**Background**
Builders of assembly and packing machines want to replace air cylinders with electric rod actuators: a rod that moves out of a housing, stops anywhere in its stroke and pushes with a set force. They press, clamp, lift and transfer parts with it. Control electronics stand in a cabinet and aren't part of this job.

**Goals**
- Stroke 500 mm.
- Push and pull 1,058 N, at a pressing speed of 30 mm/s.
- Top speed 150 mm/s with light loads.
- Move 60 kg level on the customer's own guide, or lift 53 kg.
- Return to a position within 0.05 mm either way.
- Rod end turns by no more than 0.7 degrees either way.

**Constraints**
- With the rod in: at most 750 mm long, 70 mm wide and 140 mm high, without loose plugs. Mass at most 6 kg.
- 24 V DC, at most 106 W.
- Indoor, dry, some dust: IP40.
- Customers' plates are fixed. Front and rear: four M6 on a 40 mm square. Underside: rod axis 31 mm above the plate; M6 in two rows 30 mm apart, at 25, 95 and 602 mm from the front face; 5 mm pins in one row at 78 and 585 mm. Rod end: M8 internal thread.
- 4,000 a year, at a factory cost of at most 350 euros.
- The maker is a mid-sized automation firm with its own machining, assembly and test. Its regular suppliers cover sheet metal, castings, forgings, plastics and rubber, profiles, springs, gears, heat treatment, grinding, plating, painting, electronics and catalogue drive parts.

The designer's answer:

**What the numbers ask for**

1. **Force and speed are separate load cases.** 1,058 N at 150 mm/s is 159 W, above the 106 W allowed. At the pressing speed of 30 mm/s it is 32 W. I therefore size for full force when slow and a light load when fast. Lifting 53 kg takes 520 N plus acceleration, so pressing governs.

2. **A ball screw of 4 mm lead.** At 90 % for the screw and 95 % for the belt stage, 1,058 N needs 1,058 × 0.004 / (2π × 0.855) = 0.79 N m. Seals and bearings add about 0.08, which gives 0.87 N m. A sliding screw at about 40 % would ask 1.85 N m. The cost aim settles a rolled screw instead of a ground one, since returning to a position matters here more than lead accuracy.

**Fitting a motor into 750 mm**

3. **The motor lies on top of the body.** With its encoder it is 93 mm long. Behind a 626 mm body with the rod tip 18.5 mm in front, an in-line motor already makes 737.5 mm. That leaves 12.5 mm for a coupling and its housing, which isn't enough. Folded, the actuator is 678.5 mm long.

4. **A NEMA 23 stepper, 2 N m holding.** It is 56.4 mm square and fits the 70 mm width; an 86 mm frame doesn't. The driver limits it to 1 N m, or about 1,200 N at the rod. I estimate over 1.2 N m available at 450 rpm and about 170 N at the rod at 2,250 rpm, both to be tested.

5. **A 1:1 toothed belt, 57 mm between centres.** Two 24-tooth S3M pulleys and a 186 mm belt give that distance exactly. The motor clears the body by 3.3 mm and drops 2.5 mm in its slots to take the belt. One tooth less would leave 1.8 mm, too little to drop. Full thrust pulls 0.87 / 0.01146 = 76 N. With 45 N set in each span, the slack side keeps 7 N.

**Keeping a long thin screw quiet**

6. **Screw diameter 12 mm.** Its root is 9.8 mm. With the rod out, 521 mm of it is in compression while pushing. Even pinned at both ends it buckles at π²EI/L² = 3.4 kN, 2.8 times the peak. A 10 mm screw with the same balls would buckle at 1.4 kN, too close to 1.2 kN.

7. **A wear ring carries the free end.** With the rod in, 523 mm of screw hangs ahead of the nut. Unsupported, it would whip at about 1,550 rpm, below the 2,250 rpm needed. An acetal ring of 18.6 mm runs in the rod's 19 mm bore and supports it.

8. **Thrust ends in the body.** Two 7001 angular-contact bearings sit in a holder screwed M46 x 1 into the body. Pushing loads the holder's thread; pulling loads the body's shoulder. The holder stays 0.3 mm clear of the belt box, so the screw's thrust goes into the body and not into the casting.

**A round rod that doesn't turn**

9. **Keys inside, not a shaped rod.** A flat or splined rod needs a special seal and bushing. Two acetal shoes on the piston carry keys 7.9 mm wide in 8.1 mm grooves of the bore. The play of 0.1 mm a side at 21.3 mm radius lets the rod turn 0.27 degrees.

10. **Rod 25 mm, bore 19 mm, stainless tube.** The screw goes inside it. The weakest section, round the M22 thread at the front, is 24.93 over 22 mm, or 108 mm²: 10 MPa at 1,058 N. A bronze bushing guides the front.

11. **Side load stays outside.** With the rod out, the bushing's land and the shoes are about 42 mm apart, centre to centre, while the tip is 535 mm ahead of the land. Ten newtons sideways at the tip put about 128 N on the shoes. Hence the customer's guide.

**Housing, dust and position**

12. **Extruded aluminium body.** One section gives the bore, key grooves, feet, screw lobes and grooves for 4 mm switches. A plain tube would need its 626 mm key grooves broached. About 1,300 mm² × 626 mm weighs 2.2 kg; the same in steel would weigh 6.4 kg, over the limit for the whole product.

13. **A scraper in front, a breather below.** The rod displaces about 245 cm³ a stroke (25² × π/4 × 500). A sintered filter between the feet passes this air, ahead of the bearings.

14. **Optical encoder on the motor's tail.** 200 lines give 800 counts, or 0.005 mm each. The motor's magnetic field doesn't disturb it. Its module bears 125 °C, as the board's line driver, not yet in the model, must too, because they sit against the motor.

**Making, at 4,000 a year**
- Body: extruded, sawn, bored and tapped, underside milled, anodised.
- Belt box and plate: die-cast A380; machining is limited to mating faces, washer seats, the pilot, the motor's slots and the holes. This suits thin walls with bosses, and asks for draft.
- Rod: tube bored and threaded, ground to 24.93 mm, hard chromed.
- Rod cover, piston, bearing holder and stopper: turned 6061-T6.
- Socket and connecting shaft: turned free-cutting steel, nickel plated. Wear ring holder: stainless 303.
- Shoes and wear ring: moulded acetal. Encoder cap: moulded PC-ABS. Bumpers: moulded TPU. Bushing: turned phosphor bronze. Disc hub: turned brass.
- Bought: motor, screw and nut, bearings, locknut, pulleys, belt, seal, retaining ring, magnet, breather, encoder module and disc, leads and plugs.

**Cables**
- Two leads leave the motor's top and lie over the belt box. They end in a four-pole and a six-pole plug that can't be swapped. No cable moves with the rod.

**Assembly and service**
1. Screw the piston with its magnet onto the nut. Tighten the connecting shaft on the screw with 8 N m and lock it.
2. Fit wear ring and holder, then socket and rod.
3. Add bearing holder, bearings, locknut, stopper and pulley; press in the shoes last, so that no tightening torque reaches them.
4. Slide this group into the body from behind and tighten the holder with 30 N m.
5. Slide the rod cover over the rod and set its retaining ring.
6. Dowel and bolt on the belt box. Complete the encoder on the motor and fit the motor loosely.
7. Put on the belt, pull the motor up with 90 N over its weight, and tighten to 1.5 N m. Close the plate.

The belt is reached through four plate screws, the rod cover, complete with scraper and bushing, through the retaining ring, and the encoder by pulling off its cap.

**Check against the brief**
- Stroke: met, 500 mm, with 2 mm before the bumper at each end.
- 1,058 N at 30 mm/s: to be tested; needs 0.87 N m, limit 1 N m.
- 150 mm/s, 60 kg level, 53 kg lifted: to be tested. I expect the lift to reach about 70 mm/s.
- Return within 0.05 mm: to be tested. Reversal adds lost motion, estimated at 0.1 mm, so stops approached from both sides would miss it. Either the play in the nut and belt must come down, or the buyer must be asked whether approaching from one side will do; that answer isn't in yet.
- Rod turn: met, 0.27 degrees; still under 0.7 with a groove 8.4 mm wide.
- Size: met without the brake, 678.5 × 60 × 123.8 mm without plugs; to be checked with it.
- Mass: met without the brake, about 5.6 kg when the pieces are added up. With the brake and the housing round it, the 6 kg is still to be checked.
- 24 V: met. 106 W: met by a setting. In short peaks the driver could take 5 A, or 120 W, so I limit it, together with the brake asked for below, to 4.4 A, or 24 × 4.4 = 105.6 W; its steady 3 A is 72 W. The limit may cost some acceleration in fast moves, which has to be tested. IP40: to be tested.
- Customers' interfaces: met without the brake: M6 on 40 mm squares at both ends, the axis 31 mm up, foot holes at 25, 95 and 602 mm in rows 30 mm apart, 5 mm pins at 78 and 585 mm, and M8 in the rod end; the rear M6 holes are still to be carried over to its housing. When the rod pulls, a rear mounting loads mainly the plate's lower two M5 screws, which lie level with the rod, with about 530 N each.
- 4,000 a year: not shown. The processes suit it, and the dies and moulds are spread over that number, but the machining and assembly times have to be worked out.
- 350 euros: not costed. The rolled screw, extruded body, castings and catalogue drive parts serve it; suppliers' prices and the maker's own work must be added up before release.

What I don't accept:
- Holding an upright load without power: missed. There is no brake, so the load runs down. Before release the screw needs a spring-applied brake that holds 53 kg even with the belt broken or taken off, within the 71.5 mm of length and 0.4 kg still free; it adds to the cost. At the screw, 53 kg asks up to 520 × 0.004 / (2π) = 0.33 N m, and stopping it as it falls asks more. Still to be worked out are the brake's size, a longer connecting shaft through the plate, a housing that carries the rear M6 holes and their load, and the brake's lead. The model doesn't have this brake or its housing.

Weak places, open until checked:
- Only a press fit of 0.012 to 0.062 mm holds the bushing when the rod retracts. Its grip at the loosest fit, also when warm, must be calculated against the rod's friction.
- The body is 1 mm thick where the retaining ring's groove passes a switch groove. Its stress when the piston runs against the front bumper is still to be calculated.

design.py (build123d, millimetres) builds the pieces and their assembly, and ends with product, the parts list, where each made piece names the folder of its shop programs. Its other words: bodies: what moves as one, the first standing still; joins: how the copies of a body hold; joints: a tree, each at 0 in the pose drawn; flexible: thin and springy; stops: copies that meet at the end of a range; couples: gears, screws, belts and cables; cables: drawn only; order: each copy with the way it comes from, and how far; show: about six seconds of the product at work; stands: false if it is held, hung or bolted down; mounted: what a wall, door or bench holds; in_place: wound, tied or threaded where it sits; yearly: how many are made in a year; spec: the ratings, loads, sizes and flows of such a product; drives: what moves each axis; tools: tool points with their payload; unit: two parts of one bought reducer or screw; tolerances: datums, sizes and fits that matter, by piece. Part 1 of 2:

FILE: design.py
"""Electric rod actuator, size 40: a stepper folded on top drives a 12 x 4 ball screw through a toothed belt.

Each piece is built along its own Z, which points to the rear of the actuator, with its own Y upward.
Names that end in _y are stations along the actuator, from the front face of the body.
"""
from math import cos, hypot, pi, radians, sin, tan

from build123d import *


# Axes
stroke, overrun, lead = 500, 2, 4
axis_z, centres = 31, 57
motor_z = axis_z + centres
lead_in = 0.5

# Body
body_l, body_w, barrel_d, lobe_pitch = 626, 51, 52, 40
lobe_r, neck_r = (body_w - lobe_pitch) / 2, 2
foot_pitch, foot_w, foot_slope = 30, 9, 15
switch_x, switch_drop, switch_d, switch_gap, switch_lip = 23, 13.8, 4.2, 3.1, 1.4  # groove for 4 mm switches
bore_d, keyway_w, keyway_top = 40, 8.1, 22
seat_d, front_seat_l, rear_seat_l = 45, 17, 14
ring_y, ring_t, ring_groove_d, ring_groove_w = 2.75, 1.75, 47.5, 1.85  # DIN 472, 45 x 1.75
mount_d, front_tap_l, rear_tap_l, foot_tap_l = 6, 10, 13.5, 8.5
foot_holes_y = (25, 95, 602)
locator_d, locator_l, locator_y, slot_y, slot_l = 5, 5, 78, 585, 6
dowel_d, dowel_l, dowel_at, dowel_play = 3, 10, (13, -22.3), 0.1
holder_thread, rear_thread_y, bore_lead_l = 46, 618.5, 1.5  # the bearing holder screws into the rear seat
vent_y, vent_thread, vent_thread_l, vent_af, vent_seat_d, vent_seat_r = 588, 5, 3, 8, 10, 25.4  # a filter between the feet passes the air that the rod displaces

# Rod cover, seal, bushing and bumpers
seat_play, pin_press = 0.06, 0.02
bush_press, cover_play = 0.05, 0.08  # pressing swells the cover by 0.03 and closes the bushing's bore as much
bush_bore, bush_land, bush_relief = 25.06, 12, 0.4  # the short land, 0.07 over the chromed rod, lets the rod tilt until the piston's shoes bear
cover_y, cover_l, cover_tail_d = ring_y + ring_t, 27, 39
lip_d, lip_l, seal_d, seal_l = 25.5, 1.5, 30, 4
bush_d, bush_l = 32, 20  # ISO 4379, 25 x 32 x 20
bush_y = cover_y + lip_l + seal_l
bumper_d, bumper_bore, bumper_t, bumper_sunk = 31.8, 26, 3, 1.5
front_bumper_y = bush_y + bush_l

# Rod and socket
rod_d, rod_play = 25, 0.07  # as ground; the chrome adds 0.03
rod_bore = 19  # as drawn, within 0.15
tip_y, socket_head_l, socket_d, socket_af, flat_l, nose_l = -18.5, 15, 24.5, 22, 10, 2.5
tip_thread, tip_thread_l = 8, 13
socket_thread, socket_thread_l = 22, 22
rod_y = tip_y + socket_head_l
rod_thread, rod_thread_l, rod_pilot_l = 24, 12, 4  # eight fine turns are stronger than the tube's neck
fine, relief_l = 1, 2  # every thread and screw but the self-locking nut goes in with threadlocker

# Piston and ball screw
piston_y = front_bumper_y + bumper_t + overrun + stroke
piston_d, piston_l, piston_web_d = 39, 56, 14
rod_end_y = piston_y + rod_pilot_l + rod_thread_l
nut_d, nut_l, nut_thread, nut_nose_l = 25.5, 24, 20, 10
nut_y = piston_y + piston_l - nut_l
magnet_d, magnet_bore, magnet_t, magnet_seat_l = 38.5, 32, 4, 10
shoe_w, shoe_l, shoe_r, shoe_floor, shoe_at = 16, 28, 3.5, 15.5, 9
shoe_play, shoe_press, shoe_grip, shoe_lead_in = 0.15, 0.08, 2.2, 0.3
gate_room = 0.8  # a relief in each end of the pocket clears the shoe's gate, whichever way round it goes in
key_w, key_top, key_nose_w, key_nose_l = 7.9, 21.7, 5.5, 4  # the keys' play lets the rod twist 0.3 degrees each way
screw_d, screw_y, screw_af, screw_flat_l = 12, 34, 10, 3.5
journal_d, journal_l, journal_play, stud_thread, stud_l = 9, 6, 0.02, 8, 9
ball_d, ball_circle, track_at = 2.4, 12.4, 5
wear_d, wear_l, wear_bore, wear_head_d, wear_head_l, wear_head_af = 18.6, 8, 10, 16, 4, 13
wear_thread, wear_thread_l = 6, 9

# Fixed end of the screw
rear_bumper_y = piston_y + piston_l + overrun
holder_y = rear_bumper_y + bumper_t - bumper_sunk
shaft_y, sleeve_d, sleeve_af, sleeve_flat_l = rear_bumper_y + 2, 17, 15, 6
bearing_y, bearing_bore, bearing_d, bearing_w = body_l - rear_seat_l, 12, 28, 8  # 7001
locknut_y = bearing_y + 2 * bearing_w
locknut_d, locknut_l = 22, 5.4
pilot_d, pilot_l, holder_bore = 37, 8, 24
holder_sunk, holder_slot_w, holder_slot_l = 0.3, 4, 2  # the collar stays clear of the box; four slots take a castle socket
clamp_thread, clamp_l, clamp_bore, clamp_hole_d, clamp_hole_l, clamp_hole_pitch = 32, 6, 23, 2, 3, 27
shaft_thread_l, collar_d, stub_d, stub_flat = 7, 10, 8, 3.5

# Belt box and plate
box_w, box_h, box_top_r, box_bottom_r = 60, 118, 5.3, 3.5
box_y, seam_y, rear_y = 635.5, 652.5, 660
box_wall, box_floor, plate_floor = 2, 4, 2.5
box_draft, core_draft, plate_draft, plate_core_draft = 1.2, 2.5, 2, 5
switch_relief_l = 6
plate_screw_x, plate_screw_d, plate_screw_l, plate_boss_d, notch_w, notch_l = 25.2, 5, 12, 9, 11.4, 4
plate_lip_l, plate_lip_play, rear_boss_d, rear_boss_l = 2.5, 0.25, 10, 14
rear_thread_l, rear_drill_l = 10, 11.6  # blind, to keep dirt from the belt
pilot_land, pilot_room_d = 4, 45
box_screw_l = 25
slack, take_up = 2.5, 1  # travel of the motor in its slots
washer_d, washer_bore, washer_t, washer_seat_w, washer_sunk = 9, 4.3, 0.8, 9.4, 0.5  # ISO 7089 M4 on a milled, bare seat

# Belt stage: S3M
belt_pitch, pulley_teeth, belt_w, pitch_line = 3, 24, 10, 0.38
pitch_r = pulley_teeth * belt_pitch / (2 * pi)
pulley_r = pitch_r - pitch_line
tooth_w, tooth_h, tooth_r, groove_play, belt_back = 1.95, 1.14, 0.3, 0.03, 1  # ISO 13050, type S
pulley_y, hub_d, hub_l, teeth_l = 637.6, 16, 6.4, 11
rim_d, rim_t, rim_flare = 26, 1, 0.3
set_screw_d, set_screw_l, set_screw_at = 3, 4, 3

# Motor: NEMA 23
motor_w, motor_corner, motor_bolts, motor_pilot_d, motor_pilot_l = 56.4, 1.3, 47.14, 38.1, 1.6
cap_y, bell_y, stack_y, flange_y = 542.5, 551.5, 568.5, 626
stack_w, stack_notch, pad_w, pad_l = 56, 6, 5.5, 1.4
tie_pitch, tie_d, tie_head_d, tie_head_l = 51.4, 2.5, 4.5, 1.5
yoke_d, air_gap_d, pole_w, poles, rotor_teeth = 48, 30, 6, 8, 50
motor_bearing, motor_shaft_l, motor_screw_l = (10, 26, 8), 20.6, 10  # 6000
front_bearing_y, rear_bearing_y = 627, 560.5
wave_d, wave_bore, wave_strip, wave_fitted, wave_free = 25.6, 21.2, 0.3, 1.2, 1.5
recess_w, recess_y, wiring_d = 53.4, 558, 51.6  # the motor is ordered with this recess, its grooves, its key and the board's posts
rotor_y, tail_d, tail_l = 551.2, 5, 7
cap_seam = 0.3

# Encoder
cap_wall, cap_r, cap_play = 1.8, 1.2, 0.1
hook_x, hook_w, hook_t, hook_l, barb, barb_l, barb_ramp = 13, 6, 1.1, 5.8, 0.4, 1.3, 0.45
tab_w, tab_l, cap_key_t = 3, 2.5, 1.5
tabs, cap_key = [(1, hook_x), (1, -hook_x), (-1, -hook_x)], (-1, hook_x)  # side and height: turned wrongly, the cap meets the key with a tab or a hook
module_w, module_h, module_t, module_at, module_slot, module_slot_at = 26.7, 11.7, 10.2, 9.2, 1.8, 4.45  # HEDT-9100
pin_pitch, pin_w, pins_at = 2.54, 0.63, 22.5
module_holes, posts, post_d = [(side * 10.5, -14.7) for side in (1, -1)], [(side * 14, 9.5) for side in (1, -1)], 5
board_t, board_w, board_top, board_bottom, board_r = 1.2, 35, 13.2, -24.6, 2
board_y = recess_y - module_t - board_t
board_screw_d, board_screw_l, module_screw_l, module_tap_l = 2.5, 6, 16, 5.3
disc_d, disc_bore, disc_t, disc_lines, optical_r, line_l = 25.2, 8, 0.2, 200, 11, 2
disc_y = recess_y - module_slot_at - disc_t / 2
disc_hub_d, disc_hub_l, disc_play = 12, 6.5, 0.02
disc_hub_y = rotor_y + tail_l - disc_hub_l
socket_at, socket_depth, socket_h, housing_sunk, housing_out = 12.5, 4.25, 2.9, 3, 1.8

# Leads
sleeve_od, sleeve_id, sleeve_sunk, lead_z, lead_bend = 4.7, 3.8, 3.7, 121.4, 4.7
motor_lead_y, encoder_lead_y, encoder_lead_x, encoder_jog = 562, 547.5, -5.3, 7.5
motor_seams_y, encoder_seams_y, sleeve_end_y = (574, 617), (558,), 647
plug_pitch, plug_t, plug_l = 3, 6.85, 16.9  # Micro-Fit 3.0
plug_y, plug_z, motor_plug_x, encoder_plug_x, wire_bend = rear_y + 6.5, 106, 4, -11, 7  # the wires run on from the sleeves, and their plugs hang free behind the box

BASE = (Align.CENTER, Align.CENTER, Align.MIN)


def turned(*outline):
    """Half section (diameter, z) for a revolve about Z."""
    with BuildSketch(Plane.XZ) as half:
        Polygon(*[(d / 2, z) for d, z in outline], align=None)
    return half.sketch


def thread_root(d):
    """Diameter of the relief and of the starting chamfer of a thread of 1 mm pitch."""
    return d - 1.4


def tap_depth(thread_l, pitch):
    """Drilled depth of a blind tapped hole."""
    return thread_l + 3 * pitch


def tapped(d, pitch, thread_l, drill_l=None):
    """A blind tapped hole from z = 0 along +Z: thread, tap drill and drill point."""
    core, depth = round(d - pitch + 0.001, 1), drill_l or tap_depth(thread_l, pitch)
    with BuildPart() as hole:
        revolve(turned((0, 0), (d, 0), (d, thread_l), (core, thread_l), (core, depth), (0, depth + core / 2 * tan(radians(20)))), Axis.Z)
    return hole.part


def blind_hole(d, depth):
    """A reamed hole from z = 0 along +Z that ends in the point of its drill."""
    with BuildPart() as hole:
        revolve(turned((0, 0), (d, 0), (d, depth), (d - 0.2, depth), (0, depth + 0.3 * (d - 0.2))), Axis.Z)
    return hole.part


def body_section():
    """The extruded section, about the rod's axis."""
    half, corner = body_w / 2, lobe_pitch / 2
    foot_h, lip_top = 12, -switch_drop + switch_gap / 2 + switch_lip
    with BuildSketch() as section:
        Circle(barrel_d / 2)
        with Locations((0, half - axis_z)):
            Rectangle(body_w, 2 * axis_z, mode=Mode.INTERSECT)
        with GridLocations(lobe_pitch, lobe_pitch, 2, 2):
            Circle(lobe_r)
        for side in (1, -1):
            with Locations((side * (corner + half - 2) / 2, (lip_top - corner) / 2)):
                Rectangle(half - corner + 2, lip_top + corner)
            with Locations((side * foot_pitch / 2, -axis_z + foot_h / 2)):
                Trapezoid(foot_w + 2 * foot_h * tan(radians(foot_slope)), foot_h, 90 - foot_slope, rotation=180)
        fillet([v for v in section.vertices() if v.Y > 10 and abs(hypot(v.X, v.Y) - barrel_d / 2) < 0.01 and abs(v.X) > 10], neck_r)
        for side in (1, -1):
            with Locations((side * switch_x, -switch_drop)):
                Circle(switch_d / 2, mode=Mode.SUBTRACT)
            with Locations((side * half, -switch_drop)):
                Rectangle(2 * (half - switch_x), switch_gap, mode=Mode.SUBTRACT)
        fillet([v for v in section.vertices() if abs(v.X) > switch_x and -switch_drop - switch_gap < v.Y < lip_top + 0.01 and (abs(v.X) > half - 0.01 or v.Y > lip_top - 0.01)], 0.5)
        fillet(section.vertices().group_by(Axis.Y)[0], 0.4)
        Circle(bore_d / 2, mode=Mode.SUBTRACT)
        RectangleRounded(keyway_w, 2 * keyway_top, 0.5, mode=Mode.SUBTRACT)
    return section.sketch


def make_body():
    groove_z, relief_z = cover_y - ring_groove_w, rear_thread_y - ring_groove_w
    with BuildPart() as body:
        extrude(body_section(), body_l)
        revolve(turned((0, 0), (seat_d + 0.6, 0), (seat_d, 0.3), (seat_d, groove_z), (ring_groove_d, groove_z), (ring_groove_d, cover_y),
                       (seat_d, cover_y), (seat_d, front_seat_l), (0, front_seat_l)), Axis.Z, mode=Mode.SUBTRACT)
        revolve(turned((0, bearing_y - bore_lead_l), (bore_d, bearing_y - bore_lead_l), (bore_d + 2 * lead_in, bearing_y), (seat_d, bearing_y), (seat_d, relief_z),
                       (holder_thread + 0.3, relief_z), (holder_thread + 0.3, rear_thread_y), (holder_thread, rear_thread_y), (holder_thread, body_l), (0, body_l)),
                Axis.Z, mode=Mode.SUBTRACT)
        with GridLocations(lobe_pitch, lobe_pitch, 2, 2):
            add(tapped(mount_d, 1, front_tap_l), mode=Mode.SUBTRACT)
        with Locations((0, 0, body_l)), GridLocations(lobe_pitch, lobe_pitch, 2, 2):
            add(tapped(mount_d, 1, rear_tap_l), rotation=(180, 0, 0), mode=Mode.SUBTRACT)
        with Locations((*dowel_at, body_l)):
            add(blind_hole(dowel_d - pin_press, dowel_l / 2), rotation=(180, 0, 0), mode=Mode.SUBTRACT)
        with Locations(*[(side * foot_pitch / 2, -axis_z, y) for y in foot_holes_y for side in (1, -1)]):
            add(tapped(mount_d, 1, foot_tap_l), rotation=(-90, 0, 0), mode=Mode.SUBTRACT)
        with BuildSketch(Plane.XZ.offset(axis_z)):
            with Locations((foot_pitch / 2, locator_y)):
                Circle(locator_d / 2)
            with Locations((foot_pitch / 2, slot_y)):
                SlotOverall(slot_l, locator_d, rotation=90)
        extrude(amount=-locator_l, mode=Mode.SUBTRACT)
        with Locations(Plane.XZ.offset(vent_seat_r)), Locations((0, vent_y)):
            Cylinder(vent_seat_d / 2, 1, align=BASE, mode=Mode.SUBTRACT)
            Hole(vent_thread / 2, vent_seat_r - bore_d / 2)
    return body.part


def make_breather():
    """A brass plug with a porous disc of sintered bronze in its head; the shank points to -Z."""
    head_l = 3
    with BuildPart() as breather:
        with BuildSketch():
            RegularPolygon(vent_af / 2, 6, major_radius=False)
        extrude(amount=head_l)
        revolve(turned((0, head_l + 1), (vent_af - 2.6, head_l + 1), (vent_af - 1.6, head_l), (vent_thread, 0), (vent_thread, lead_in - vent_thread_l),
                       (vent_thread - 2 * lead_in, -vent_thread_l), (0, -vent_thread_l)), Axis.Z)
        with Locations((0, 0, -vent_thread_l)):
            Cylinder(1.4, vent_thread_l + head_l - 0.5, align=BASE, mode=Mode.SUBTRACT)
    return breather.part


def rod_cover_outline():
    d, flange_l, step = seat_d - cover_play, front_seat_l - cover_y, lip_l + seal_l
    outside = [(d - 0.6, 0), (d, 0.3), (d, flange_l - lead_in), (d - 2 * lead_in, flange_l), (cover_tail_d, flange_l),
               (cover_tail_d, cover_l - 1), (cover_tail_d - 2, cover_l)]
    inside = [(bush_d + 2 * lead_in, cover_l), (bush_d, cover_l - lead_in), (bush_d, step), (seal_d + 0.6, step), (seal_d, step - 0.3),
              (seal_d, lip_l), (lip_d, lip_l), (lip_d, 0)]
    return outside, inside


def make_rod_cover():
    outside, inside = rod_cover_outline()
    with BuildPart() as cover:
        revolve(turned(*outside, *inside), Axis.Z)
    return cover.part


def bushing_outline():
    d, relief, edge = bush_d + bush_press, bush_bore + bush_relief, 0.3
    return ([(d - 0.6, 0), (d, 1), (d, bush_l - edge), (d - 0.6, bush_l)],
            [(relief + 0.6, bush_l), (relief, bush_l - 1), (relief, edge + bush_land + 1), (bush_bore, edge + bush_land), (bush_bore, edge), (bush_bore + 0.6, 0)])


def make_bushing():
    outside, inside = bushing_outline()
    with BuildPart() as bushing:
        revolve(turned(*outside, *inside), Axis.Z)
    return bushing.part


def make_rod_seal():
    lip = rod_d - 0.7
    with BuildPart() as seal:
        revolve(turned((seal_d + 0.2, 0), (seal_d + 0.2, seal_l), (rod_d + 0.6, seal_l), (rod_d + 0.6, 2.2), (lip, 0.9), (lip, 0.5), (rod_d + 1.4, 0.5),
                       (rod_d + 2, 1.8), (rod_d + 2.8, 1.8), (rod_d + 2.8, 0)), Axis.Z)
    return seal.part


def make_bumper():
    with BuildPart() as bumper:
        Cylinder(bumper_d / 2, bumper_t, align=BASE)
        Hole(bumper_bore / 2)
    return bumper.part


def make_retaining_ring():
    back_w, eye_x, eye_drop, lug_r, eye_d, gap = 4.3, 3.8, 19.8, 2.7, 2.5, 2.2
    with BuildPart() as ring:
        with BuildSketch():
            Circle(ring_groove_d / 2)
            with Locations((0, -1)):
                Circle(ring_groove_d / 2 - back_w + 1, mode=Mode.SUBTRACT)
            with Locations((eye_x, -eye_drop), (-eye_x, -eye_drop)):
                Circle(lug_r)
                Rectangle(2 * lug_r, 3, align=(Align.CENTER, Align.MAX))
                Circle(eye_d / 2, mode=Mode.SUBTRACT)
            with Locations((0, -eye_drop)):
                Rectangle(gap, 12, mode=Mode.SUBTRACT)
        extrude(amount=ring_t)
    return ring.part


rod_l, rod_tap_l = rod_end_y - rod_y, socket_thread_l + 2
rod_core = [(socket_thread - fine, rod_tap_l + relief_l), (rod_bore, rod_tap_l + relief_l + 1)]


def make_rod():
    d, step = rod_d - rod_play, rod_l - rod_thread_l
    with BuildPart() as rod:
        revolve(turned((d - 0.6, 0), (d, lead_in), (d, step - lead_in), (d - 2 * lead_in, step), (thread_root(rod_thread), step), (thread_root(rod_thread), step + relief_l),
                       (rod_thread, step + relief_l), (rod_thread, rod_l - 0.7), (thread_root(rod_thread), rod_l), (rod_bore + 1, rod_l), (rod_bore, rod_l - 1),
                       *rod_core[::-1], (socket_thread - fine, rod_tap_l), (socket_thread, rod_tap_l), (socket_thread, 0)), Axis.Z)
    return rod.part


def socket_outline():
    end, root = socket_head_l + socket_thread_l, thread_root(socket_thread)
    return [(socket_af - 0.4, 0), (socket_d, nose_l), (socket_d, socket_head_l - 0.2), (socket_d - 0.4, socket_head_l), (root, socket_head_l),
            (root, socket_head_l + relief_l), (socket_thread, socket_head_l + relief_l), (socket_thread, end - 0.7), (root, end)]


def make_socket():
    rise = 2
    with BuildPart() as socket:
        revolve(turned((0, 0), *socket_outline(), (0, socket_head_l + socket_thread_l)), Axis.Z)
        add(tapped(tip_thread, 1.25, tip_thread_l), mode=Mode.SUBTRACT)
        for turn in range(0, 360, 90):
            with BuildSketch(Plane.XZ.rotated((0, 0, turn))):
                Polygon((socket_af / 2, 0), (socket_af / 2 + rise, 0), (socket_af / 2 + rise, flat_l + rise), (socket_af / 2, flat_l), align=None)
            extrude(amount=socket_d / 2, both=True, mode=Mode.SUBTRACT)
    return socket.part


rod_stop, nut_stop = rod_pilot_l + rod_thread_l, piston_l - nut_l
nut_nose_end, magnet_stop = nut_stop - nut_nose_l, piston_l - magnet_seat_l


def piston_outside():
    seat = magnet_bore - 0.1
    return [(piston_d - 2, 0), (piston_d, 1), (piston_d, magnet_stop - lead_in), (piston_d - 2 * lead_in, magnet_stop), (seat, magnet_stop),
            (seat, piston_l - lead_in), (seat - 2 * lead_in, piston_l)]


def make_piston():
    room = nut_d + 0.1
    with BuildPart() as piston:
        revolve(turned(*piston_outside(), (room + 0.6, piston_l), (room, piston_l - 0.3), (room, nut_stop), (nut_thread, nut_stop),
                       (nut_thread, nut_nose_end), (nut_thread + 0.3, nut_nose_end), (nut_thread + 0.3, nut_nose_end - relief_l),
                       (piston_web_d, nut_nose_end - relief_l), (piston_web_d, rod_stop), (rod_thread + 0.3, rod_stop),
                       (rod_thread + 0.3, rod_stop - relief_l), (rod_thread, rod_stop - relief_l), (rod_thread, rod_pilot_l + 1), (rod_d, rod_pilot_l + 1),
                       (rod_d, 0.3), (rod_d + 0.6, 0)), Axis.Z)
        for side in (1, -1):
            with BuildSketch(Plane((0, side * shoe_floor, shoe_at + shoe_l / 2), (1, 0, 0), (0, side, 0))):
                RectangleRounded(shoe_w, shoe_l, shoe_r)
                SlotOverall(shoe_l + 2 * gate_room, 2 * shoe_r, rotation=90)
            extrude(amount=piston_d / 2 - shoe_floor, mode=Mode.SUBTRACT)
    return piston.part


def make_rotation_stopper():
    """A shoe that carries the piston in the bore, with a key on its back; Z is radial, from its seat.

    Its straight flanks are pressed into the pocket. Both ends are ramped, and the key's noses find the keyway.
    """
    w, l, top, r = shoe_w + shoe_press, shoe_l - shoe_play, key_top - shoe_floor, bore_d / 2 - shoe_play
    with BuildPart() as shoe:
        with BuildSketch():
            RectangleRounded(w, l, shoe_r + 0.3)
        extrude(amount=shoe_grip)
        chamfer(shoe.faces().sort_by(Axis.Z)[0].edges(), shoe_lead_in)
        extrude(shoe.faces().sort_by(Axis.Z)[-1], top - shoe_grip, taper=2)
        with BuildSketch(Plane.XY.offset(-shoe_floor)):
            side = [(r, l / 2 - bore_lead_l), (r - 2 * shoe_lead_in, l / 2 + bore_lead_l), (0, l / 2 + bore_lead_l)]
            Polygon(*side, *[(x, -y) for x, y in side[::-1]], align=None)
        revolve(axis=Axis((0, 0, -shoe_floor), (0, 1, 0)), mode=Mode.INTERSECT)
        with BuildSketch(Plane.XY.offset(top)):
            end = l / 2 - 0.5
            flank = [(key_nose_w / 2, -end), (key_w / 2, key_nose_l - end), (key_w / 2, end - key_nose_l), (key_nose_w / 2, end)]
            Polygon(*flank, *[(-x, -y) for x, y in flank], align=None)
        extrude(amount=2 - top)
        chamfer(shoe.faces().sort_by(Axis.Z)[-1].edges(), 0.4)
        for width, inset, depth in ((w - 4.4, 4.2, 1.6), (key_w - 4, 7, top - 2)):
            with BuildSketch():
                RectangleRounded(width, l - inset, 1.2)
            pocket = extrude(amount=depth, taper=2, mode=Mode.PRIVATE)
            add(pocket.fillet(0.5, pocket.faces().sort_by(Axis.Z)[-1].edges()), mode=Mode.SUBTRACT)
    return shoe.part


def make_piston_magnet():
    with BuildPart() as magnet:
        Cylinder(magnet_d / 2, magnet_t, align=BASE)
        Hole(magnet_bore / 2)
    return magnet.part


screw_l = shaft_y - screw_y


def make_ball_screw():
    """A right-hand ball track between two plain collars; a tapped tip with spanner flats; a journal with a threaded stud."""
    journal, root, neck, end = journal_d - journal_play, thread_root(stud_thread), screw_l + journal_l, screw_l + journal_l + stud_l
    with BuildPart() as turn:
        with BuildLine() as helix:
            Helix(lead, lead, ball_circle / 2, center=(0, 0, track_at))
        with BuildSketch(Plane.XZ), Locations((ball_circle / 2, track_at)):
            Circle(ball_d / 2 + 0.1)
        sweep(path=helix.line, is_frenet=True)
    with BuildPart() as screw:
        revolve(turned((0, 0), (screw_d - 0.6, 0), (screw_d, 0.3), (screw_d, screw_l), (journal, screw_l), (journal, neck - lead_in), (journal - 2 * lead_in, neck),
                       (root, neck), (root, neck + 1.5), (stud_thread, neck + 1.5), (stud_thread, end - 0.7), (root, end), (0, end)), Axis.Z)
        add(tapped(wear_thread, 1, wear_thread_l + 2), mode=Mode.SUBTRACT)
        with GridLocations(1, screw_af + 2, 1, 2):
            Box(screw_d, 2, screw_flat_l, align=BASE, mode=Mode.SUBTRACT)
        with Locations(*[(0, 0, k * lead) for k in range(int((screw_l - track_at - 2) // lead))]):
            add(turn.part, mode=Mode.SUBTRACT)
    return screw.part


def track(angle):
    """The middle of the screw's ball track at that angle, in the nut's coordinates."""
    return ball_circle / 2 * cos(radians(angle)), ball_circle / 2 * sin(radians(angle)), (screw_y + track_at - nut_y) % lead + lead * angle / 360


circuits = [360 + k * 480 for k in range(3)]  # where each single-turn circuit of balls begins
return_places = [Rot(0, 0, start - 30) * Pos(nut_d / 2, 0, track(start + 150)[2]) * Rot(0, 90, 0) for start in circuits]


def make_ball_return(sunk=0.5):
    """A resin plug in the nut's wall that lifts the balls over the land; Z is radial, 0 at the nut's outside."""
    with BuildPart() as plug:
        with BuildSketch(Plane.XY.offset(-sunk)):
            SlotOverall(8, 5, rotation=30)
        extrude(amount=(screw_d + 1.6 - nut_d) / 2 + sunk)
    return plug.part


def make_ball_nut():
    """From the shoulder: the threaded nose points forward. Three circuits of balls lie between two wiper lips."""
    lip, bore, root = screw_d + 0.06, screw_d + 0.8, thread_root(nut_thread)
    with BuildPart() as nut:
        revolve(turned((lip, -nut_nose_l), (root, -nut_nose_l), (nut_thread, 0.7 - nut_nose_l), (nut_thread, -relief_l), (root, -relief_l), (root, 0), (nut_d - 0.6, 0),
                       (nut_d, 0.3), (nut_d, nut_l - lead_in), (nut_d - 2 * lead_in, nut_l), (lip, nut_l), (lip, nut_l - 1), (bore, nut_l - 1), (bore, 1 - nut_nose_l),
                       (lip, 1 - nut_nose_l)), Axis.Z)
        with Locations((0, 0, nut_l)), PolarLocations(10, 2):
            Hole(1.5, 3)
        with Locations(*return_places):
            add(make_ball_return(0), mode=Mode.SUBTRACT)
        with Locations(*[track(start + 18 + 24 * k) for start in circuits for k in range(12)]):
            Sphere(ball_d / 2)
    return nut.part


def make_wear_ring():
    """Rim and hub on a web, with three grooves that let the rod's air pass."""
    bore, wall = wear_bore + 0.2, 1.4
    lean = wear_l * tan(radians(0.6))
    with BuildPart() as ring:
        revolve(turned((bore, 0), (wear_d - 0.8, 0), (wear_d - 2 * lean, 0.4), (wear_d, wear_l), (wear_d - 2 * wall + 2 * lean, wear_l), (wear_d - 2 * wall, 2),
                       (bore + 2 * wall, 2), (bore + 2 * wall - 2 * lean, wear_l), (bore + 2 * lean, wear_l)), Axis.Z)
        fillet(ring.faces().filter_by(Plane.XY).sort_by(Axis.Z)[1].edges(), 0.5)
        with PolarLocations(wear_d / 2 + 1.5, 3):
            Cone(2 + lean, 2, wear_l, align=BASE, mode=Mode.SUBTRACT)
    return ring.part


wear_stop = wear_head_l + wear_l + 0.2


def wear_holder_outline():
    end, root = wear_stop + wear_thread_l, thread_root(wear_thread)
    return [(wear_head_d - 1, 0), (wear_head_d, lead_in), (wear_head_d, wear_head_l), (wear_bore, wear_head_l), (wear_bore, wear_stop - 0.3), (wear_bore - 0.6, wear_stop),
            (root, wear_stop), (root, wear_stop + relief_l), (wear_thread, wear_stop + relief_l), (wear_thread, end - 0.7), (root, end)]


def make_wear_ring_holder():
    with BuildPart() as holder:
        revolve(turned((0, 0), *wear_holder_outline(), (0, wear_stop + wear_thread_l)), Axis.Z)
        with GridLocations(wear_head_af + 4, 1, 2, 1):
            Box(4, wear_head_d, wear_head_l - 1, align=BASE, mode=Mode.SUBTRACT)
    return holder.part


shaft_l = pulley_y + hub_l + teeth_l - shaft_y
shaft_stop, shaft_thread_at = bearing_y - shaft_y, locknut_y - shaft_y + 0.5
stub_at = pulley_y - shaft_y


def shaft_outline():
    seat, root, stub, end = bearing_bore + 0.01, thread_root(bearing_bore), stub_d - 0.02, shaft_thread_at + shaft_thread_l
    return [(sleeve_d - 1, 0), (sleeve_d, lead_in), (sleeve_d, shaft_stop - 0.3), (sleeve_d - 0.6, shaft_stop), (seat, shaft_stop),
            (seat, shaft_thread_at - relief_l), (root, shaft_thread_at - relief_l), (root, shaft_thread_at), (bearing_bore, shaft_thread_at),
            (bearing_bore, end - 0.7), (root, end), (collar_d, end), (collar_d, stub_at), (stub, stub_at), (stub, shaft_l - lead_in), (stub - 2 * lead_in, shaft_l)]


sleeve_ream_l, sleeve_tap_l = journal_l + 0.5, journal_l + stud_l + 1.5


def make_connecting_shaft():
    """The sleeve centres on the screw's journal, and its thread draws it tight against the screw's shoulder."""
    with BuildPart() as shaft:
        revolve(turned((0, 0), *shaft_outline(), (0, shaft_l)), Axis.Z)
        add(tapped(stud_thread, fine, sleeve_tap_l), mode=Mode.SUBTRACT)
        revolve(turned((0, 0), (journal_d + 0.6, 0), (journal_d, 0.3), (journal_d, sleeve_ream_l), (journal_d - 0.2, sleeve_ream_l), (journal_d - 0.2, sleeve_ream_l + 0.6),
                       (0, sleeve_ream_l + 2.2)), Axis.Z, mode=Mode.SUBTRACT)
        with GridLocations(sleeve_af + 2, 1, 2, 1):
            Box(2, sleeve_d, sleeve_flat_l, align=BASE, mode=Mode.SUBTRACT)
        with Locations((0, 0, set_screw_at)):
            Cylinder(set_screw_d / 2, sleeve_d, rotation=(-90, 0, 0), align=BASE, mode=Mode.SUBTRACT)
        with Locations((0, stub_flat + 1, stub_at + lead_in)):
            Box(stub_d, 2, shaft_l, align=BASE, mode=Mode.SUBTRACT)
    return shaft.part


holder_l = body_l + pilot_l - holder_y
holder_flange, holder_step = bearing_y - holder_y, body_l - holder_sunk - holder_y
holder_thread_at, holder_neck = locknut_y - holder_y + 1.5, rear_thread_y + 0.5 - holder_y


def holder_outside():
    d, pilot, root = seat_d - seat_play, pilot_d - seat_play, thread_root(holder_thread)
    return [(cover_tail_d - 2, 0), (cover_tail_d, 1), (cover_tail_d, holder_flange), (d - 2 * lead_in, holder_flange), (d, holder_flange + lead_in),
            (d, holder_neck - relief_l), (root, holder_neck - relief_l + lead_in), (root, holder_neck), (holder_thread, holder_neck + 1.2),
            (holder_thread, holder_step - 0.7), (root, holder_step), (pilot, holder_step), (pilot, holder_l - lead_in), (pilot - 2 * lead_in, holder_l)]


def make_bearing_holder():
    mouth = holder_thread_at - relief_l
    with BuildPart() as holder:
        revolve(turned(*holder_outside(), (clamp_thread, holder_l), (clamp_thread, holder_thread_at), (clamp_thread + 0.3, holder_thread_at),
                       (clamp_thread + 0.3, mouth), (bearing_d + 0.6, mouth), (bearing_d, mouth - 0.3), (bearing_d, holder_flange), (holder_bore, holder_flange),
                       (holder_bore, bumper_sunk), (bush_d, bumper_sunk), (bush_d, 0.3), (bush_d + 0.6, 0)), Axis.Z)
        with Locations((0, 0, holder_l)), PolarLocations(pilot_d / 2, 4):
            Box(8, holder_slot_w, 2 * holder_slot_l, mode=Mode.SUBTRACT)
    return holder.part


def stopper_outline():
    root = thread_root(clamp_thread)
    return [(bearing_d - 0.6, 0), (bearing_d - 0.6, 1), (root, 1), (clamp_thread, 1.7), (clamp_thread, clamp_l - 0.7), (root, clamp_l)]


def make_bearing_stopper():
    with BuildPart() as stopper:
        revolve(turned(*stopper_outline(), (clamp_bore + 0.6, clamp_l), (clamp_bore, clamp_l - 0.3), (clamp_bore, 0)), Axis.Z)
        with Locations((0, 0, clamp_l)), PolarLocations(clamp_hole_pitch / 2, 2):
            Hole(clamp_hole_d / 2, clamp_hole_l)
    return stopper.part


def make_locknut():
    with BuildPart() as nut:
        revolve(turned((bearing_bore, 0), (sleeve_d, 0), (locknut_d, 1.2), (locknut_d, locknut_l), (bearing_bore, locknut_l)), Axis.Z)
        with PolarLocations(locknut_d / 2, 4):
            Box(4, 3, locknut_l, align=BASE, mode=Mode.SUBTRACT)
    return nut.part


def bearing_sizes(bore, outside):
    """Outside of the inner ring, pitch diameter and ball diameter."""
    return bore + 0.32 * (outside - bore), (bore + outside) / 2, 0.27 * (outside - bore)


def make_inner_ring(bore, outside, width):
    land, pitch, ball = bearing_sizes(bore, outside)
    with BuildPart() as ring:
        Cylinder(land / 2, width, align=BASE)
        Hole(bore / 2)
        with Locations((0, 0, width / 2)):
            Torus(pitch / 2, ball / 2 + 0.02, mode=Mode.SUBTRACT)
    return ring.part


def make_outer_ring(bore, outside, width, balls, sealed=False):
    land, pitch, ball = bearing_sizes(bore, outside)
    with BuildPart() as ring:
        Cylinder(outside / 2, width, align=BASE)
        chamfer(ring.edges().filter_by(GeomType.CIRCLE), 0.3)
        Hole(pitch - land / 2)
        with Locations((0, 0, width / 2)):
            Torus(pitch / 2, ball / 2 - 0.05, mode=Mode.SUBTRACT)
            with PolarLocations(pitch / 2, balls):
                Sphere(ball / 2)
        for z in (0.3, width - 0.9) if sealed else ():
            revolve(turned((land + 0.04, z), (outside - 2, z), (outside - 2, z + 0.6), (land + 0.04, z + 0.6)), Axis.Z)
    return ring.part


# The box and the plate have their origin on the rod's axis, in the face that looks forward.
box_mid = (box_h - box_w) / 2
boss_l, box_l, plate_l = box_y - body_l, seam_y - body_l, rear_y - seam_y
plate_tap_l = plate_screw_l - (plate_l - notch_l) + 1
plate_screws = [(side * plate_screw_x, up) for up in (0, centres) for side in (1, -1)]
motor_screws = [(sx * motor_bolts / 2, centres + sy * motor_bolts / 2) for sy in (-1, 1) for sx in (1, -1)]


def box_plan(inset=0):
    with BuildSketch() as plan:
        with Locations((0, box_mid)):
            Rectangle(box_w - 2 * inset, box_h - 2 * inset)
        fillet(plan.vertices().group_by(Axis.Y)[-1], max(box_top_r - inset, 2))
        fillet(plan.vertices().group_by(Axis.Y)[0], max(box_bottom_r - inset, 2))
    return plan.sketch


def screw_bosses(width, length):
    """Plan of four bosses that reach in from the side walls to the plate's screws."""
    with BuildSketch() as plan:
        with Locations(*[(x * (1 + length / 2 / plate_screw_x), y) for x, y in plate_screws]):
            SlotCenterToCenter(length, width)
    return plan.sketch


def box_room(rim_stock):
    """The belt's room, which the die's core forms."""
    rim, depth, lean = Pos(Z=box_l + rim_stock), box_l + rim_stock - boss_l - box_floor, rim_stock * tan(radians(core_draft))
    with BuildPart() as room:
        extrude(box_plan(box_wall - lean).moved(rim), -depth, taper=core_draft)
        extrude(screw_bosses(plate_boss_d - 2 * lean, 8).moved(rim), -depth, taper=-core_draft, mode=Mode.SUBTRACT)
        fillet([e for e in room.edges().filter_by(GeomType.LINE) if abs((e % 0.5).Z) > 0.9 and 0 < e.center().Y + plate_boss_d < centres + 2 * plate_boss_d], 1.2)
        fillet(room.faces().sort_by(Axis.Z)[0].edges(), 0.5)
    return room.part


def pilot_room():
    """The hollow that keeps the boss's walls thin behind the pilot bore."""
    floor = boss_l + box_floor
    with BuildPart() as room:
        with Locations((0, 0, pilot_land)):
            Cone(pilot_room_d / 2 - 0.5, pilot_room_d / 2, floor - pilot_land, align=BASE)
        fillet(room.edges().sort_by(Axis.Z)[0], 0.8)
        extrude(screw_bosses(plate_boss_d + 2.8, 8).moved(Pos(Z=floor)), pilot_land - floor, taper=-core_draft, mode=Mode.SUBTRACT)
    return room.part


def switch_relief(stock):
    """The rounded run-out of a switch groove in the boss."""
    with BuildPart() as relief:
        with BuildSketch(Plane.XY.offset(switch_relief_l)):
            SlotCenterToCenter(4, switch_d - 0.4)
        extrude(amount=-(switch_relief_l + stock), taper=-4)
        fillet(relief.faces().sort_by(Axis.Z)[-1].edges(), 1.6)
    return relief.part


def box_casting(stock=0, rim_stock=0):
    """The belt box as it leaves the die, with stock on the faces that are milled."""
    with BuildPart() as box:
        extrude(box_plan().moved(Pos(Z=box_l + rim_stock)), boss_l - box_l - stock - rim_stock, taper=box_draft)
        with BuildSketch(Plane.XY.offset(boss_l)):
            RectangleRounded(body_w + 0.4, body_w + 0.4, lobe_r + 0.2)
        extrude(amount=-(boss_l + stock), taper=box_draft + 0.3)
        add(box_room(rim_stock), mode=Mode.SUBTRACT)
        add(pilot_room(), mode=Mode.SUBTRACT)
        with Locations(*[(side * (switch_x + 2), -switch_drop) for side in (1, -1)]):
            add(switch_relief(stock), mode=Mode.SUBTRACT)
    return box.part


def make_belt_box():
    floor, travel, middle = boss_l + box_floor, slack + take_up, (take_up - slack) / 2
    with BuildPart() as box:
        add(box_casting())
        revolve(turned((0, 0), (pilot_d + 2 * lead_in, 0), (pilot_d, lead_in), (pilot_d, floor), (0, floor)), Axis.Z, mode=Mode.SUBTRACT)
        with BuildSketch():
            with GridLocations(lobe_pitch, lobe_pitch, 2, 2):
                Circle(3.3)
            with Locations((0, centres + middle)):
                SlotCenterToCenter(travel, motor_pilot_d + 0.1, rotation=90)
            with Locations(*[(x, y + middle) for x, y in motor_screws]):
                SlotCenterToCenter(travel, 4.5, rotation=90)
        extrude(amount=floor, mode=Mode.SUBTRACT)
        with Locations(dowel_at):
            Cylinder((dowel_d + dowel_play) / 2, floor, align=BASE, mode=Mode.SUBTRACT)
        with Locations(*[(x, y, box_l) for x, y in plate_screws]):
            add(tapped(plate_screw_d, 0.8, plate_tap_l), rotation=(180, 0, 0), mode=Mode.SUBTRACT)
        with BuildSketch(Plane.XY.offset(box_l)), Locations(*[(x, y + middle) for x, y in motor_screws]):
            SlotCenterToCenter(travel, washer_seat_w, rotation=90)
        extrude(amount=floor - washer_sunk - box_l, mode=Mode.SUBTRACT)
    return box.part


def plate_room():
    """The plate's hollow side, which the die's core forms."""
    depth, inset = plate_l - plate_floor + plate_lip_l, box_wall + plate_lip_play + 1.4
    with BuildPart() as room:
        extrude(box_plan(inset).moved(Pos(Z=-plate_lip_l)), depth, taper=plate_core_draft)
        extrude(screw_bosses(notch_w + 2, 8).moved(Pos(Z=-plate_lip_l)), depth, taper=-plate_core_draft, mode=Mode.SUBTRACT)
        with BuildSketch(Plane.XY.offset(-plate_lip_l)):
            for side in (1, -1):
                with Locations((side * (lobe_pitch / 2 + 5), lobe_pitch / 2)):
                    SlotCenterToCenter(10, rear_boss_d)
                with Locations((side * (lobe_pitch / 2 + 5), -lobe_pitch / 2 - 5)):
                    RectangleRounded(rear_boss_d + 10, rear_boss_d + 10, rear_boss_d / 2)
        extrude(amount=depth, taper=-plate_core_draft, mode=Mode.SUBTRACT)
        upright = [e for e in room.edges() if abs((e % 0.5).Z) > 0.9 and e.center().Y < centres + notch_w]
        fillet([e for e in upright if max(abs(e.center().X), -e.center().Y) > box_w / 2 - inset - 0.6], 1.2)
        fillet(room.faces().sort_by(Axis.Z)[-1].edges(), 0.8)
    return room.part


def plate_casting():
    """The plate as it leaves the die: a tray with a lip, four screw seats and four bosses for rear mounting."""
    with BuildPart() as plate:
        extrude(box_plan(box_wall + plate_lip_play), -plate_lip_l, taper=plate_core_draft)
        extrude(screw_bosses(notch_w + 4, 8), -plate_lip_l, taper=-plate_core_draft, mode=Mode.SUBTRACT)
        extrude(box_plan(), plate_l, taper=plate_draft)
        add(plate_room(), mode=Mode.SUBTRACT)
        with Locations((0, 0, plate_l - rear_boss_l)), GridLocations(lobe_pitch, lobe_pitch, 2, 2):
            Cone(rear_boss_d / 2 - 1, rear_boss_d / 2 - 0.5, rear_boss_l - plate_l - plate_lip_l, align=BASE)
        notches = extrude(screw_bosses(notch_w - 0.4, 8).moved(Pos(Z=plate_l - notch_l)), notch_l, taper=-plate_core_draft, mode=Mode.PRIVATE)
        for notch in notches.solids():
            add(notch.fillet(0.5, notch.faces().sort_by(Axis.Z)[0].edges()), mode=Mode.SUBTRACT)
    return plate.part


def make_belt_box_plate():
    with BuildPart() as plate:
        add(plate_casting())
        with Locations((0, 0, plate_l)):
            with GridLocations(lobe_pitch, lobe_pitch, 2, 2):
                add(tapped(mount_d, 1, rear_thread_l, rear_drill_l), rotation=(180, 0, 0), mode=Mode.SUBTRACT)
            with Locations(*plate_screws):
                Hole(plate_screw_d / 2 + 0.25)
    return plate.part


def belt_tooth(play=0):
    """An S3M tooth, or with play its groove, from the pulley's rim at y = 0 downward: each flank is an arc about the other's end on the pitch line."""
    with BuildSketch() as tooth:
        with Locations((0, pitch_line)):
            Rectangle(2 * tooth_w, pitch_line + tooth_h + play, align=(Align.CENTER, Align.MAX))
        for side in (1, -1):
            with Locations((side * tooth_w / 2, pitch_line)):
                Circle(tooth_w + play, mode=Mode.INTERSECT)
        fillet(tooth.vertices().group_by(Axis.Y)[0], tooth_r)
    return tooth.sketch


def toothed_wheel():
    with BuildSketch() as wheel:
        Circle(pulley_r)
        with PolarLocations(pulley_r, pulley_teeth):
            add(belt_tooth(groove_play), rotation=-90, mode=Mode.SUBTRACT)
        fillet([v for v in wheel.vertices() if hypot(v.X, v.Y) > pulley_r - 0.001], tooth_r - groove_play)
    return wheel.sketch


def pulley(flanged):
    """A toothed rim on a hub with two set screws; the flanges flare away from the belt."""
    length = hub_l + teeth_l + flanged * rim_t
    with BuildPart() as wheel:
        extrude(toothed_wheel().moved(Pos(Z=hub_l)), teeth_l)
        revolve(turned((0, 0), (hub_d - 0.6, 0), (hub_d, 0.3), (hub_d, length), (0, length)), Axis.Z)
        for z, way in ((hub_l, -1), (hub_l + teeth_l, 1)) if flanged else ():
            knee = 2 * pitch_r
            revolve(turned(*[(d, z + way * out) for d, out in ((0, 0), (knee, 0), (rim_d, rim_flare), (rim_d, rim_flare + rim_t), (knee, rim_t), (0, rim_t))]), Axis.Z)
        revolve(turned((0, 0), (stub_d + 0.6, 0), (stub_d, 0.3), (stub_d, length), (0, length)), Axis.Z, mode=Mode.SUBTRACT)
        with Locations((0, 0, set_screw_at)):
            for way in ((-90, 0, 0), (0, 90, 0)):
                Cylinder(set_screw_d / 2, hub_d, rotation=way, align=BASE, mode=Mode.SUBTRACT)
    return wheel.part


def make_screw_pulley():
    return pulley(flanged=False)


def make_motor_pulley():
    return pulley(flanged=True)


def make_belt():
    tooth, wrap = belt_tooth(), pulley_teeth // 2
    with BuildPart() as belt:
        with BuildSketch() as band:
            with Locations((0, centres / 2)):
                SlotCenterToCenter(centres, 2 * (pulley_r + belt_back), rotation=90)
                SlotCenterToCenter(centres, 2 * pulley_r, rotation=90, mode=Mode.SUBTRACT)
            for y, start in ((0, 180), (centres, 0)):
                with Locations((0, y)), PolarLocations(pulley_r, wrap + 1, start, 180, endpoint=True):
                    add(tooth, rotation=-90)
            for side in (1, -1):
                with Locations((side * pulley_r, centres / 2)), GridLocations(1, belt_pitch, 1, centres // belt_pitch - 1):
                    add(tooth, rotation=-90 * side)
            fillet([v for v in band.vertices() if abs(hypot(v.X, v.Y - min(max(v.Y, 0), centres)) - pulley_r) < 0.001], tooth_r)
        extrude(amount=belt_w)
    return belt.part


def motor_plan():
    with BuildSketch() as plan:
        Rectangle(motor_w, motor_w)
        chamfer(plan.vertices(), motor_corner)
    return plan.sketch


def corner_pads():
    with BuildSketch() as pads:
        with GridLocations(motor_w - pad_w, motor_w - pad_w, 2, 2):
            Rectangle(pad_w, pad_w)
        add(motor_plan(), mode=Mode.INTERSECT)
    return pads.sketch


def make_motor_flange():
    length, seat = box_y - flange_y, front_bearing_y - flange_y
    _, outside, width = motor_bearing
    with BuildPart() as flange:
        extrude(motor_plan(), length)
        extrude(corner_pads(), -pad_l)
        revolve(turned((0, length), (motor_pilot_d, length), (motor_pilot_d, length + motor_pilot_l - 0.3), (motor_pilot_d - 0.6, length + motor_pilot_l),
                       (0, length + motor_pilot_l)), Axis.Z)
        revolve(turned((0, 0), (outside, 0), (outside, seat + width), (21, seat + width), (21, seat + width + 1), (12, seat + width + 1), (12, length + motor_pilot_l),
                       (0, length + motor_pilot_l)), Axis.Z, mode=Mode.SUBTRACT)
        revolve(turned((air_gap_d, 0), (yoke_d, 0), (yoke_d, 5), (air_gap_d, 5)), Axis.Z, mode=Mode.SUBTRACT)
        with Locations((0, 0, length)), GridLocations(motor_bolts, motor_bolts, 2, 2):
            Hole(2, 6.6)
        with Locations((0, 0, -pad_l)), GridLocations(tie_pitch, tie_pitch, 2, 2):
            Cylinder(tie_d / 2, 3.6, align=BASE, mode=Mode.SUBTRACT)
    return flange.part


stack_l, coil_end = flange_y - stack_y, 3.9


def make_motor_stator():
    shoe_d, step = air_gap_d + 4, 360 / rotor_teeth
    with BuildPart() as stator:
        with BuildSketch():
            Rectangle(stack_w, stack_w)
            with GridLocations(stack_w, stack_w, 2, 2):
                Rectangle(2 * stack_notch, 2 * stack_notch, mode=Mode.SUBTRACT)
            with BuildSketch(mode=Mode.SUBTRACT):
                Circle(yoke_d / 2)
                Circle(shoe_d / 2, mode=Mode.SUBTRACT)
                with PolarLocations(yoke_d / 2 - 4, poles):
                    Rectangle(10, pole_w, mode=Mode.SUBTRACT)
            Circle(air_gap_d / 2, mode=Mode.SUBTRACT)
            with PolarLocations(air_gap_d / 2 + 1, poles, 180 / poles):
                Rectangle(3, 2.4, mode=Mode.SUBTRACT)
            for k in (-1.5, -0.5, 0.5, 1.5):
                with PolarLocations(air_gap_d / 2, poles, k * step):
                    Rectangle(1.4, 1, mode=Mode.SUBTRACT)
        extrude(amount=stack_l)
    return stator.part


def make_motor_coil():
    """One of the eight coils, on the pole that points along X."""
    wound = 3.4
    with BuildPart() as coil:
        with BuildSketch(Plane.YZ.offset(air_gap_d / 2 + 2.2)):
            with Locations((0, stack_l / 2)):
                RectangleRounded(pole_w + 2 * wound, stack_l + 2 * coil_end, wound)
                Rectangle(pole_w, stack_l, mode=Mode.SUBTRACT)
        extrude(amount=5.6)
    return coil.part


def make_motor_rotor():
    """Shaft with two magnets, each between two toothed cups that stand half a tooth apart."""
    d, _, width = motor_bearing
    cup_len, magnet_len, end = 12, 2.5, box_y + motor_shaft_l - rotor_y
    rear, front, collar = rear_bearing_y + width - rotor_y, front_bearing_y - rotor_y, pulley_y - rotor_y
    first = stack_y - rotor_y + (stack_l - 4 * cup_len - 2 * magnet_len - 1) / 2
    with BuildPart() as rotor:
        revolve(turned((0, 0), (tail_d - 0.6, 0), (tail_d, 0.3), (tail_d, tail_l), (d, tail_l), (d, rear), (14, rear), (14, front), (d, front), (d, collar),
                       (stub_d - 0.02, collar), (stub_d - 0.02, end - lead_in), (stub_d - 1, end), (0, end)), Axis.Z)
        with Locations((0, stub_flat + 1, collar + lead_in)):
            Box(stub_d, 2, motor_shaft_l, align=BASE, mode=Mode.SUBTRACT)
        for k in range(4):
            z = first + k * cup_len + (k + 1) // 2 * magnet_len + k // 2
            with BuildSketch(Plane.XY.offset(z)):
                Circle(air_gap_d / 2 - 0.1)
                with PolarLocations(air_gap_d / 2, rotor_teeth, (k in (1, 2)) * 180 / rotor_teeth):
                    Rectangle(1.8, 1, mode=Mode.SUBTRACT)
            extrude(amount=cup_len)
            if k % 2 == 0:
                with Locations((0, 0, z + cup_len)):
                    Cylinder(air_gap_d / 2 - 2, magnet_len, align=BASE)
    return rotor.part


def make_motor_rear_bell():
    length, recess, seat = stack_y - bell_y, recess_y - bell_y, rear_bearing_y - wave_fitted - bell_y
    with BuildPart() as bell:
        extrude(motor_plan(), length)
        chamfer(bell.faces().sort_by(Axis.Z)[0].edges(), cap_seam)
        extrude(corner_pads().moved(Pos(Z=length)), pad_l)
        with GridLocations(motor_w, motor_w, 2, 2):
            Box(2 * pad_w, 2 * pad_w, tie_head_l, align=BASE, mode=Mode.SUBTRACT)
        with BuildSketch() as room:
            Rectangle(recess_w, recess_w)
            chamfer(room.vertices(), 9)
        extrude(amount=recess, mode=Mode.SUBTRACT)
        with Locations((0, 0, hook_l - barb_l)), GridLocations(2 * hook_x, 1, 2, 1):
            Box(hook_w + 1, recess_w + 2 * barb + 0.2, recess - hook_l + barb_l, align=BASE, mode=Mode.SUBTRACT)
        with Locations((cap_key[0] * (recess_w - cap_key_t) / 2, cap_key[1])):
            Box(cap_key_t, tab_w, recess, align=BASE)
        with Locations(*[(x, y, recess - module_t) for x, y in posts]):
            Cylinder(post_d / 2, module_t, align=BASE)
            Cylinder(board_screw_d / 2, board_screw_l, align=BASE, mode=Mode.SUBTRACT)
        revolve(turned((0, 0), (21, 0), (21, seat), (motor_bearing[1], seat), (motor_bearing[1], length), (0, length)), Axis.Z, mode=Mode.SUBTRACT)
        revolve(turned((air_gap_d, recess + 1.5), (wiring_d, recess + 1.5), (wiring_d, length), (air_gap_d, length)), Axis.Z, mode=Mode.SUBTRACT)
        with Locations(*[(x, y, recess) for x, y in module_holes]):
            Cylinder(post_d / 2, module_tap_l + 0.4, align=BASE)
            Cylinder(board_screw_d / 2, module_tap_l, align=BASE, mode=Mode.SUBTRACT)
        with Locations((0, yoke_d / 2, motor_lead_y - bell_y)):
            Cylinder(sleeve_od / 2, 6, rotation=(-90, 0, 0), align=BASE, mode=Mode.SUBTRACT)
        with GridLocations(tie_pitch, tie_pitch, 2, 2):
            Cylinder(tie_d / 2 + 0.1, length + pad_l, align=BASE, mode=Mode.SUBTRACT)
    return bell.part


terminal_top = 22

def make_motor_terminals():
    """The ring that joins the coils' ends, with the block where the four lead wires are soldered."""
    length = stack_y - coil_end - motor_lead_y + 2
    with BuildPart() as ring:
        with Locations((0, 0, length - 0.8)):
            Cylinder(terminal_top, 0.8, align=BASE)
        with Locations((0, terminal_top - 2, 0)):
            Box(10, 4, length, align=BASE)
        Cylinder(air_gap_d / 2 + 2, length, align=BASE, mode=Mode.SUBTRACT)
    return ring.part


def make_wave_washer():
    """Three waves at their free height, about z = 0; they preload the rotor's bearings."""
    swing = (wave_free - wave_strip) / 2
    with BuildLine() as rims:
        for d in (wave_bore, wave_d):
            Spline([(d / 2 * cos(radians(a)), d / 2 * sin(radians(a)), swing * cos(radians(3 * a)) - wave_strip / 2) for a in range(0, 360, 15)], periodic=True)
    with BuildPart() as washer:
        add(Solid.extrude(Face.make_surface_from_curves(*rims.edges()), (0, 0, wave_strip)))
    return washer.part


tie_l = flange_y - pad_l + 3 - bell_y - tie_head_l


def make_tie_screw():
    with BuildPart() as screw:
        Cylinder(tie_d / 2, tie_l, align=BASE)
        revolve(turned((0, 0), (tie_head_d, 0), (tie_head_d, 0.5 - tie_head_l), (tie_head_d - 1, 0.1 - tie_head_l), (0, 0.1 - tie_head_l)), Axis.Z)
        with BuildSketch(Plane.XY.offset(-tie_head_l)):
            RegularPolygon(0.75, 6, major_radius=False)
        extrude(amount=1.1, mode=Mode.SUBTRACT)
    return screw.part


cap_l = bell_y - cap_y
cap_room = recess_w - 2 * (hook_t + cap_play)


def lead_notch(margin=0):
    """The way of the encoder's lead through the cap's wall: round about the lead, and open toward +Y."""
    r, rim, flare = sleeve_od / 2 + margin, bell_y - encoder_lead_y, 0.15
    with BuildSketch() as notch:
        Circle(r)
        Polygon((-r, 0), (r, 0), (r + flare, rim), (-r - flare, rim), align=None)
    return notch.sketch


def make_encoder_cap():
    """A tray with four hooks, three tabs that centre it, and a notch for the lead; the barbs are ramped both ways, so that it can be pulled off."""
    face, catch = recess_w / 2 - cap_play, hook_l - barb_l
    with BuildPart() as cap:
        with BuildSketch(Plane.XY.offset(cap_l)):
            RectangleRounded(motor_w, motor_w, cap_r + 0.3)
        extrude(amount=-cap_l, taper=0.7)
        fillet(cap.faces().sort_by(Axis.Z)[0].edges(), cap_r)
        with BuildSketch(Plane.XY.offset(cap_l)):
            RectangleRounded(motor_w - 2 * cap_wall, motor_w - 2 * cap_wall, 1)
        extrude(amount=cap_wall - cap_l, taper=1, mode=Mode.SUBTRACT)
        fillet(cap.faces().filter_by(Plane.XY).sort_by(Axis.Z)[1].edges(), 0.6)
        with BuildSketch(Plane.XY.offset(cap_l)):
            with GridLocations(2 * hook_x, cap_room + 2 * hook_t, 2, 2):
                Rectangle(hook_w, 2 * hook_t)
            with Locations(*[(side * face, y) for side, y in tabs]):
                Rectangle(2 * hook_t, tab_w)
        extrude(amount=1 - cap_l, taper=-1)
        for side, at in tabs:
            with BuildSketch(Plane.XZ.offset(-at)):
                Polygon(*[(side * x, cap_l + z) for x, z in ((face - hook_t, 0), (face, 0), (face, tab_l - 1), (face - lead_in, tab_l), (face - hook_t + 0.05, tab_l))], align=None)
            extrude(amount=tab_w / 2, both=True)
        for side in (1, -1):
            with BuildSketch(Plane.YZ):
                Polygon(*[(side * y, cap_l + z) for y, z in ((face - hook_t, 0), (face, 0), (face, catch), (face + barb + 0.1, catch + barb_ramp),
                                                             (face + barb + 0.1, catch + barb_ramp + 0.1), (face - 0.1, hook_l), (face - hook_t + 0.1, hook_l))], align=None)
            hook = extrude(amount=hook_w / 2, both=True, mode=Mode.PRIVATE)
            with GridLocations(2 * hook_x, 1, 2, 1):
                add(hook)
        extrude(Plane.XZ * Pos(Y=encoder_lead_y - cap_y) * lead_notch(), -motor_w, mode=Mode.SUBTRACT)
    return cap.part


module_pins = [((k - 2) * pin_pitch, -pins_at) for k in range(5)]


def make_encoder_board():
    with BuildPart() as board:
        with BuildSketch():
            with Locations((0, (board_top + board_bottom) / 2)):
                RectangleRounded(board_w, board_top - board_bottom, board_r)
            with Locations(*posts, *module_holes):
                Circle(board_screw_d / 2 + 0.1, mode=Mode.SUBTRACT)
            with Locations(*module_pins):
                Circle(0.5, mode=Mode.SUBTRACT)
        extrude(amount=board_t)
    return board.part


def make_encoder_module():
    """The light barrier, from the board up, with its slot open toward the axis; its five pins are formed down into the board."""
    knee = 3
    with BuildPart() as module:
        with BuildSketch() as plan:
            with Locations((0, -module_at - module_h / 2)):
                Rectangle(module_w, module_h)
            chamfer(plan.vertices(), 2)
            with Locations(*module_holes):
                Circle(board_screw_d / 2 + 0.1, mode=Mode.SUBTRACT)
        extrude(amount=module_t)
        with Locations((0, 0, module_t - module_slot_at)):
            Cylinder(disc_d / 2 + 0.8, module_slot, mode=Mode.SUBTRACT)
        with Locations(*[(x, y, knee) for x, y in module_pins]):
            Box(pin_w, pin_w, knee + board_t + 1, align=(Align.CENTER, Align.CENTER, Align.MAX))
            Box(pin_w, pins_at - module_at - module_h + 1, pin_w, align=(Align.CENTER, Align.MIN, Align.MAX))
    return module.part


def make_encoder_socket():
    """JST SH, six poles, side entry: its mouth looks along +Y, at y = 0."""
    with BuildPart() as socket:
        Box(8, socket_depth, socket_h, align=(Align.CENTER, Align.MAX, Align.MIN))
        with Locations((0, 0, socket_h / 2)):
            Box(7, 2 * housing_sunk, socket_h - 0.8, mode=Mode.SUBTRACT)
    return socket.part


def make_wire_housing():
    with BuildPart() as housing:
        with Locations((0, 0, socket_h / 2)):
            Box(7.04, housing_sunk, socket_h - 0.8, align=(Align.CENTER, Align.MAX, Align.CENTER))
            Box(8, housing_out, socket_h - 0.2, align=(Align.CENTER, Align.MIN, Align.CENTER))
    return housing.part


def disc_hub_outline():
    spigot, bore, seat = disc_bore - disc_play, tail_d + disc_play, disc_y + disc_t - disc_hub_y
    return ([(spigot - 0.6, 0), (spigot, 0.3), (spigot, seat), (disc_hub_d, seat), (disc_hub_d, disc_hub_l - 0.3), (disc_hub_d - 0.6, disc_hub_l)],
            [(bore + 0.6, disc_hub_l), (bore, disc_hub_l - 0.3), (bore, 0)])


def make_disc_hub():
    outside, inside = disc_hub_outline()
    with BuildPart() as hub:
        revolve(turned(*outside, *inside), Axis.Z)
    return hub.part


def make_code_disc():
    with BuildPart() as disc:
        with BuildSketch():
            Circle(disc_d / 2)
            Circle(disc_bore / 2, mode=Mode.SUBTRACT)
            with PolarLocations(optical_r, disc_lines):
                Rectangle(line_l, pi * optical_r / disc_lines, mode=Mode.SUBTRACT)
        extrude(amount=disc_t)
    return disc.part


# The leads are laid out in the product's frame.
motor_top = motor_z + motor_w / 2
motor_lead_way = [(0, motor_lead_y, motor_top - sleeve_sunk), (0, motor_lead_y, lead_z), (0, sleeve_end_y, lead_z)]
encoder_lead_way = [(0, encoder_lead_y, motor_top - sleeve_sunk), (0, encoder_lead_y, lead_z), (encoder_lead_x, encoder_lead_y + encoder_jog, lead_z), (encoder_lead_x, sleeve_end_y, lead_z)]


def lead_path(way):
    with BuildLine() as path:
        FilletPolyline(*way, radius=lead_bend)
    return path.wires()[0]


def sleeve(way, seams_y):
    """A lead's sleeve with its moulded elbow, and a collar on the wall that it passes."""
    path = lead_path([Vector(p) - Vector(way[0]) for p in way])
    with BuildPart() as tube:
        with BuildSketch():
            Circle(sleeve_od / 2)
            Circle(sleeve_id / 2, mode=Mode.SUBTRACT)
        sweep(path=path)
        revolve(turned((sleeve_id + 0.2, sleeve_sunk), (sleeve_od + 0.7, sleeve_sunk), (sleeve_od + 0.7, sleeve_sunk + 0.3), (sleeve_id + 0.2, sleeve_sunk + 0.3)), Axis.Z)
        with Locations(*[(way[-1][0], y - way[0][1], lead_z - way[0][2]) for y in seams_y]):
            Torus(sleeve_od / 2 + 0.1, 0.25, rotation=(90, 0, 0), mode=Mode.SUBTRACT)
    return tube.part


def make_motor_lead_sleeve():
    """A bead holds it behind the bell's wall."""
    bead = sleeve_sunk - (motor_w - wiring_d) / 2 - 0.1
    with BuildPart() as lead_sleeve:
        add(sleeve(motor_lead_way, motor_seams_y))
        revolve(turned((sleeve_id + 0.2, bead - 0.8), (sleeve_od, bead - 0.8), (sleeve_od + 0.6, bead), (sleeve_id + 0.2, bead)), Axis.Z)
    return lead_sleeve.part
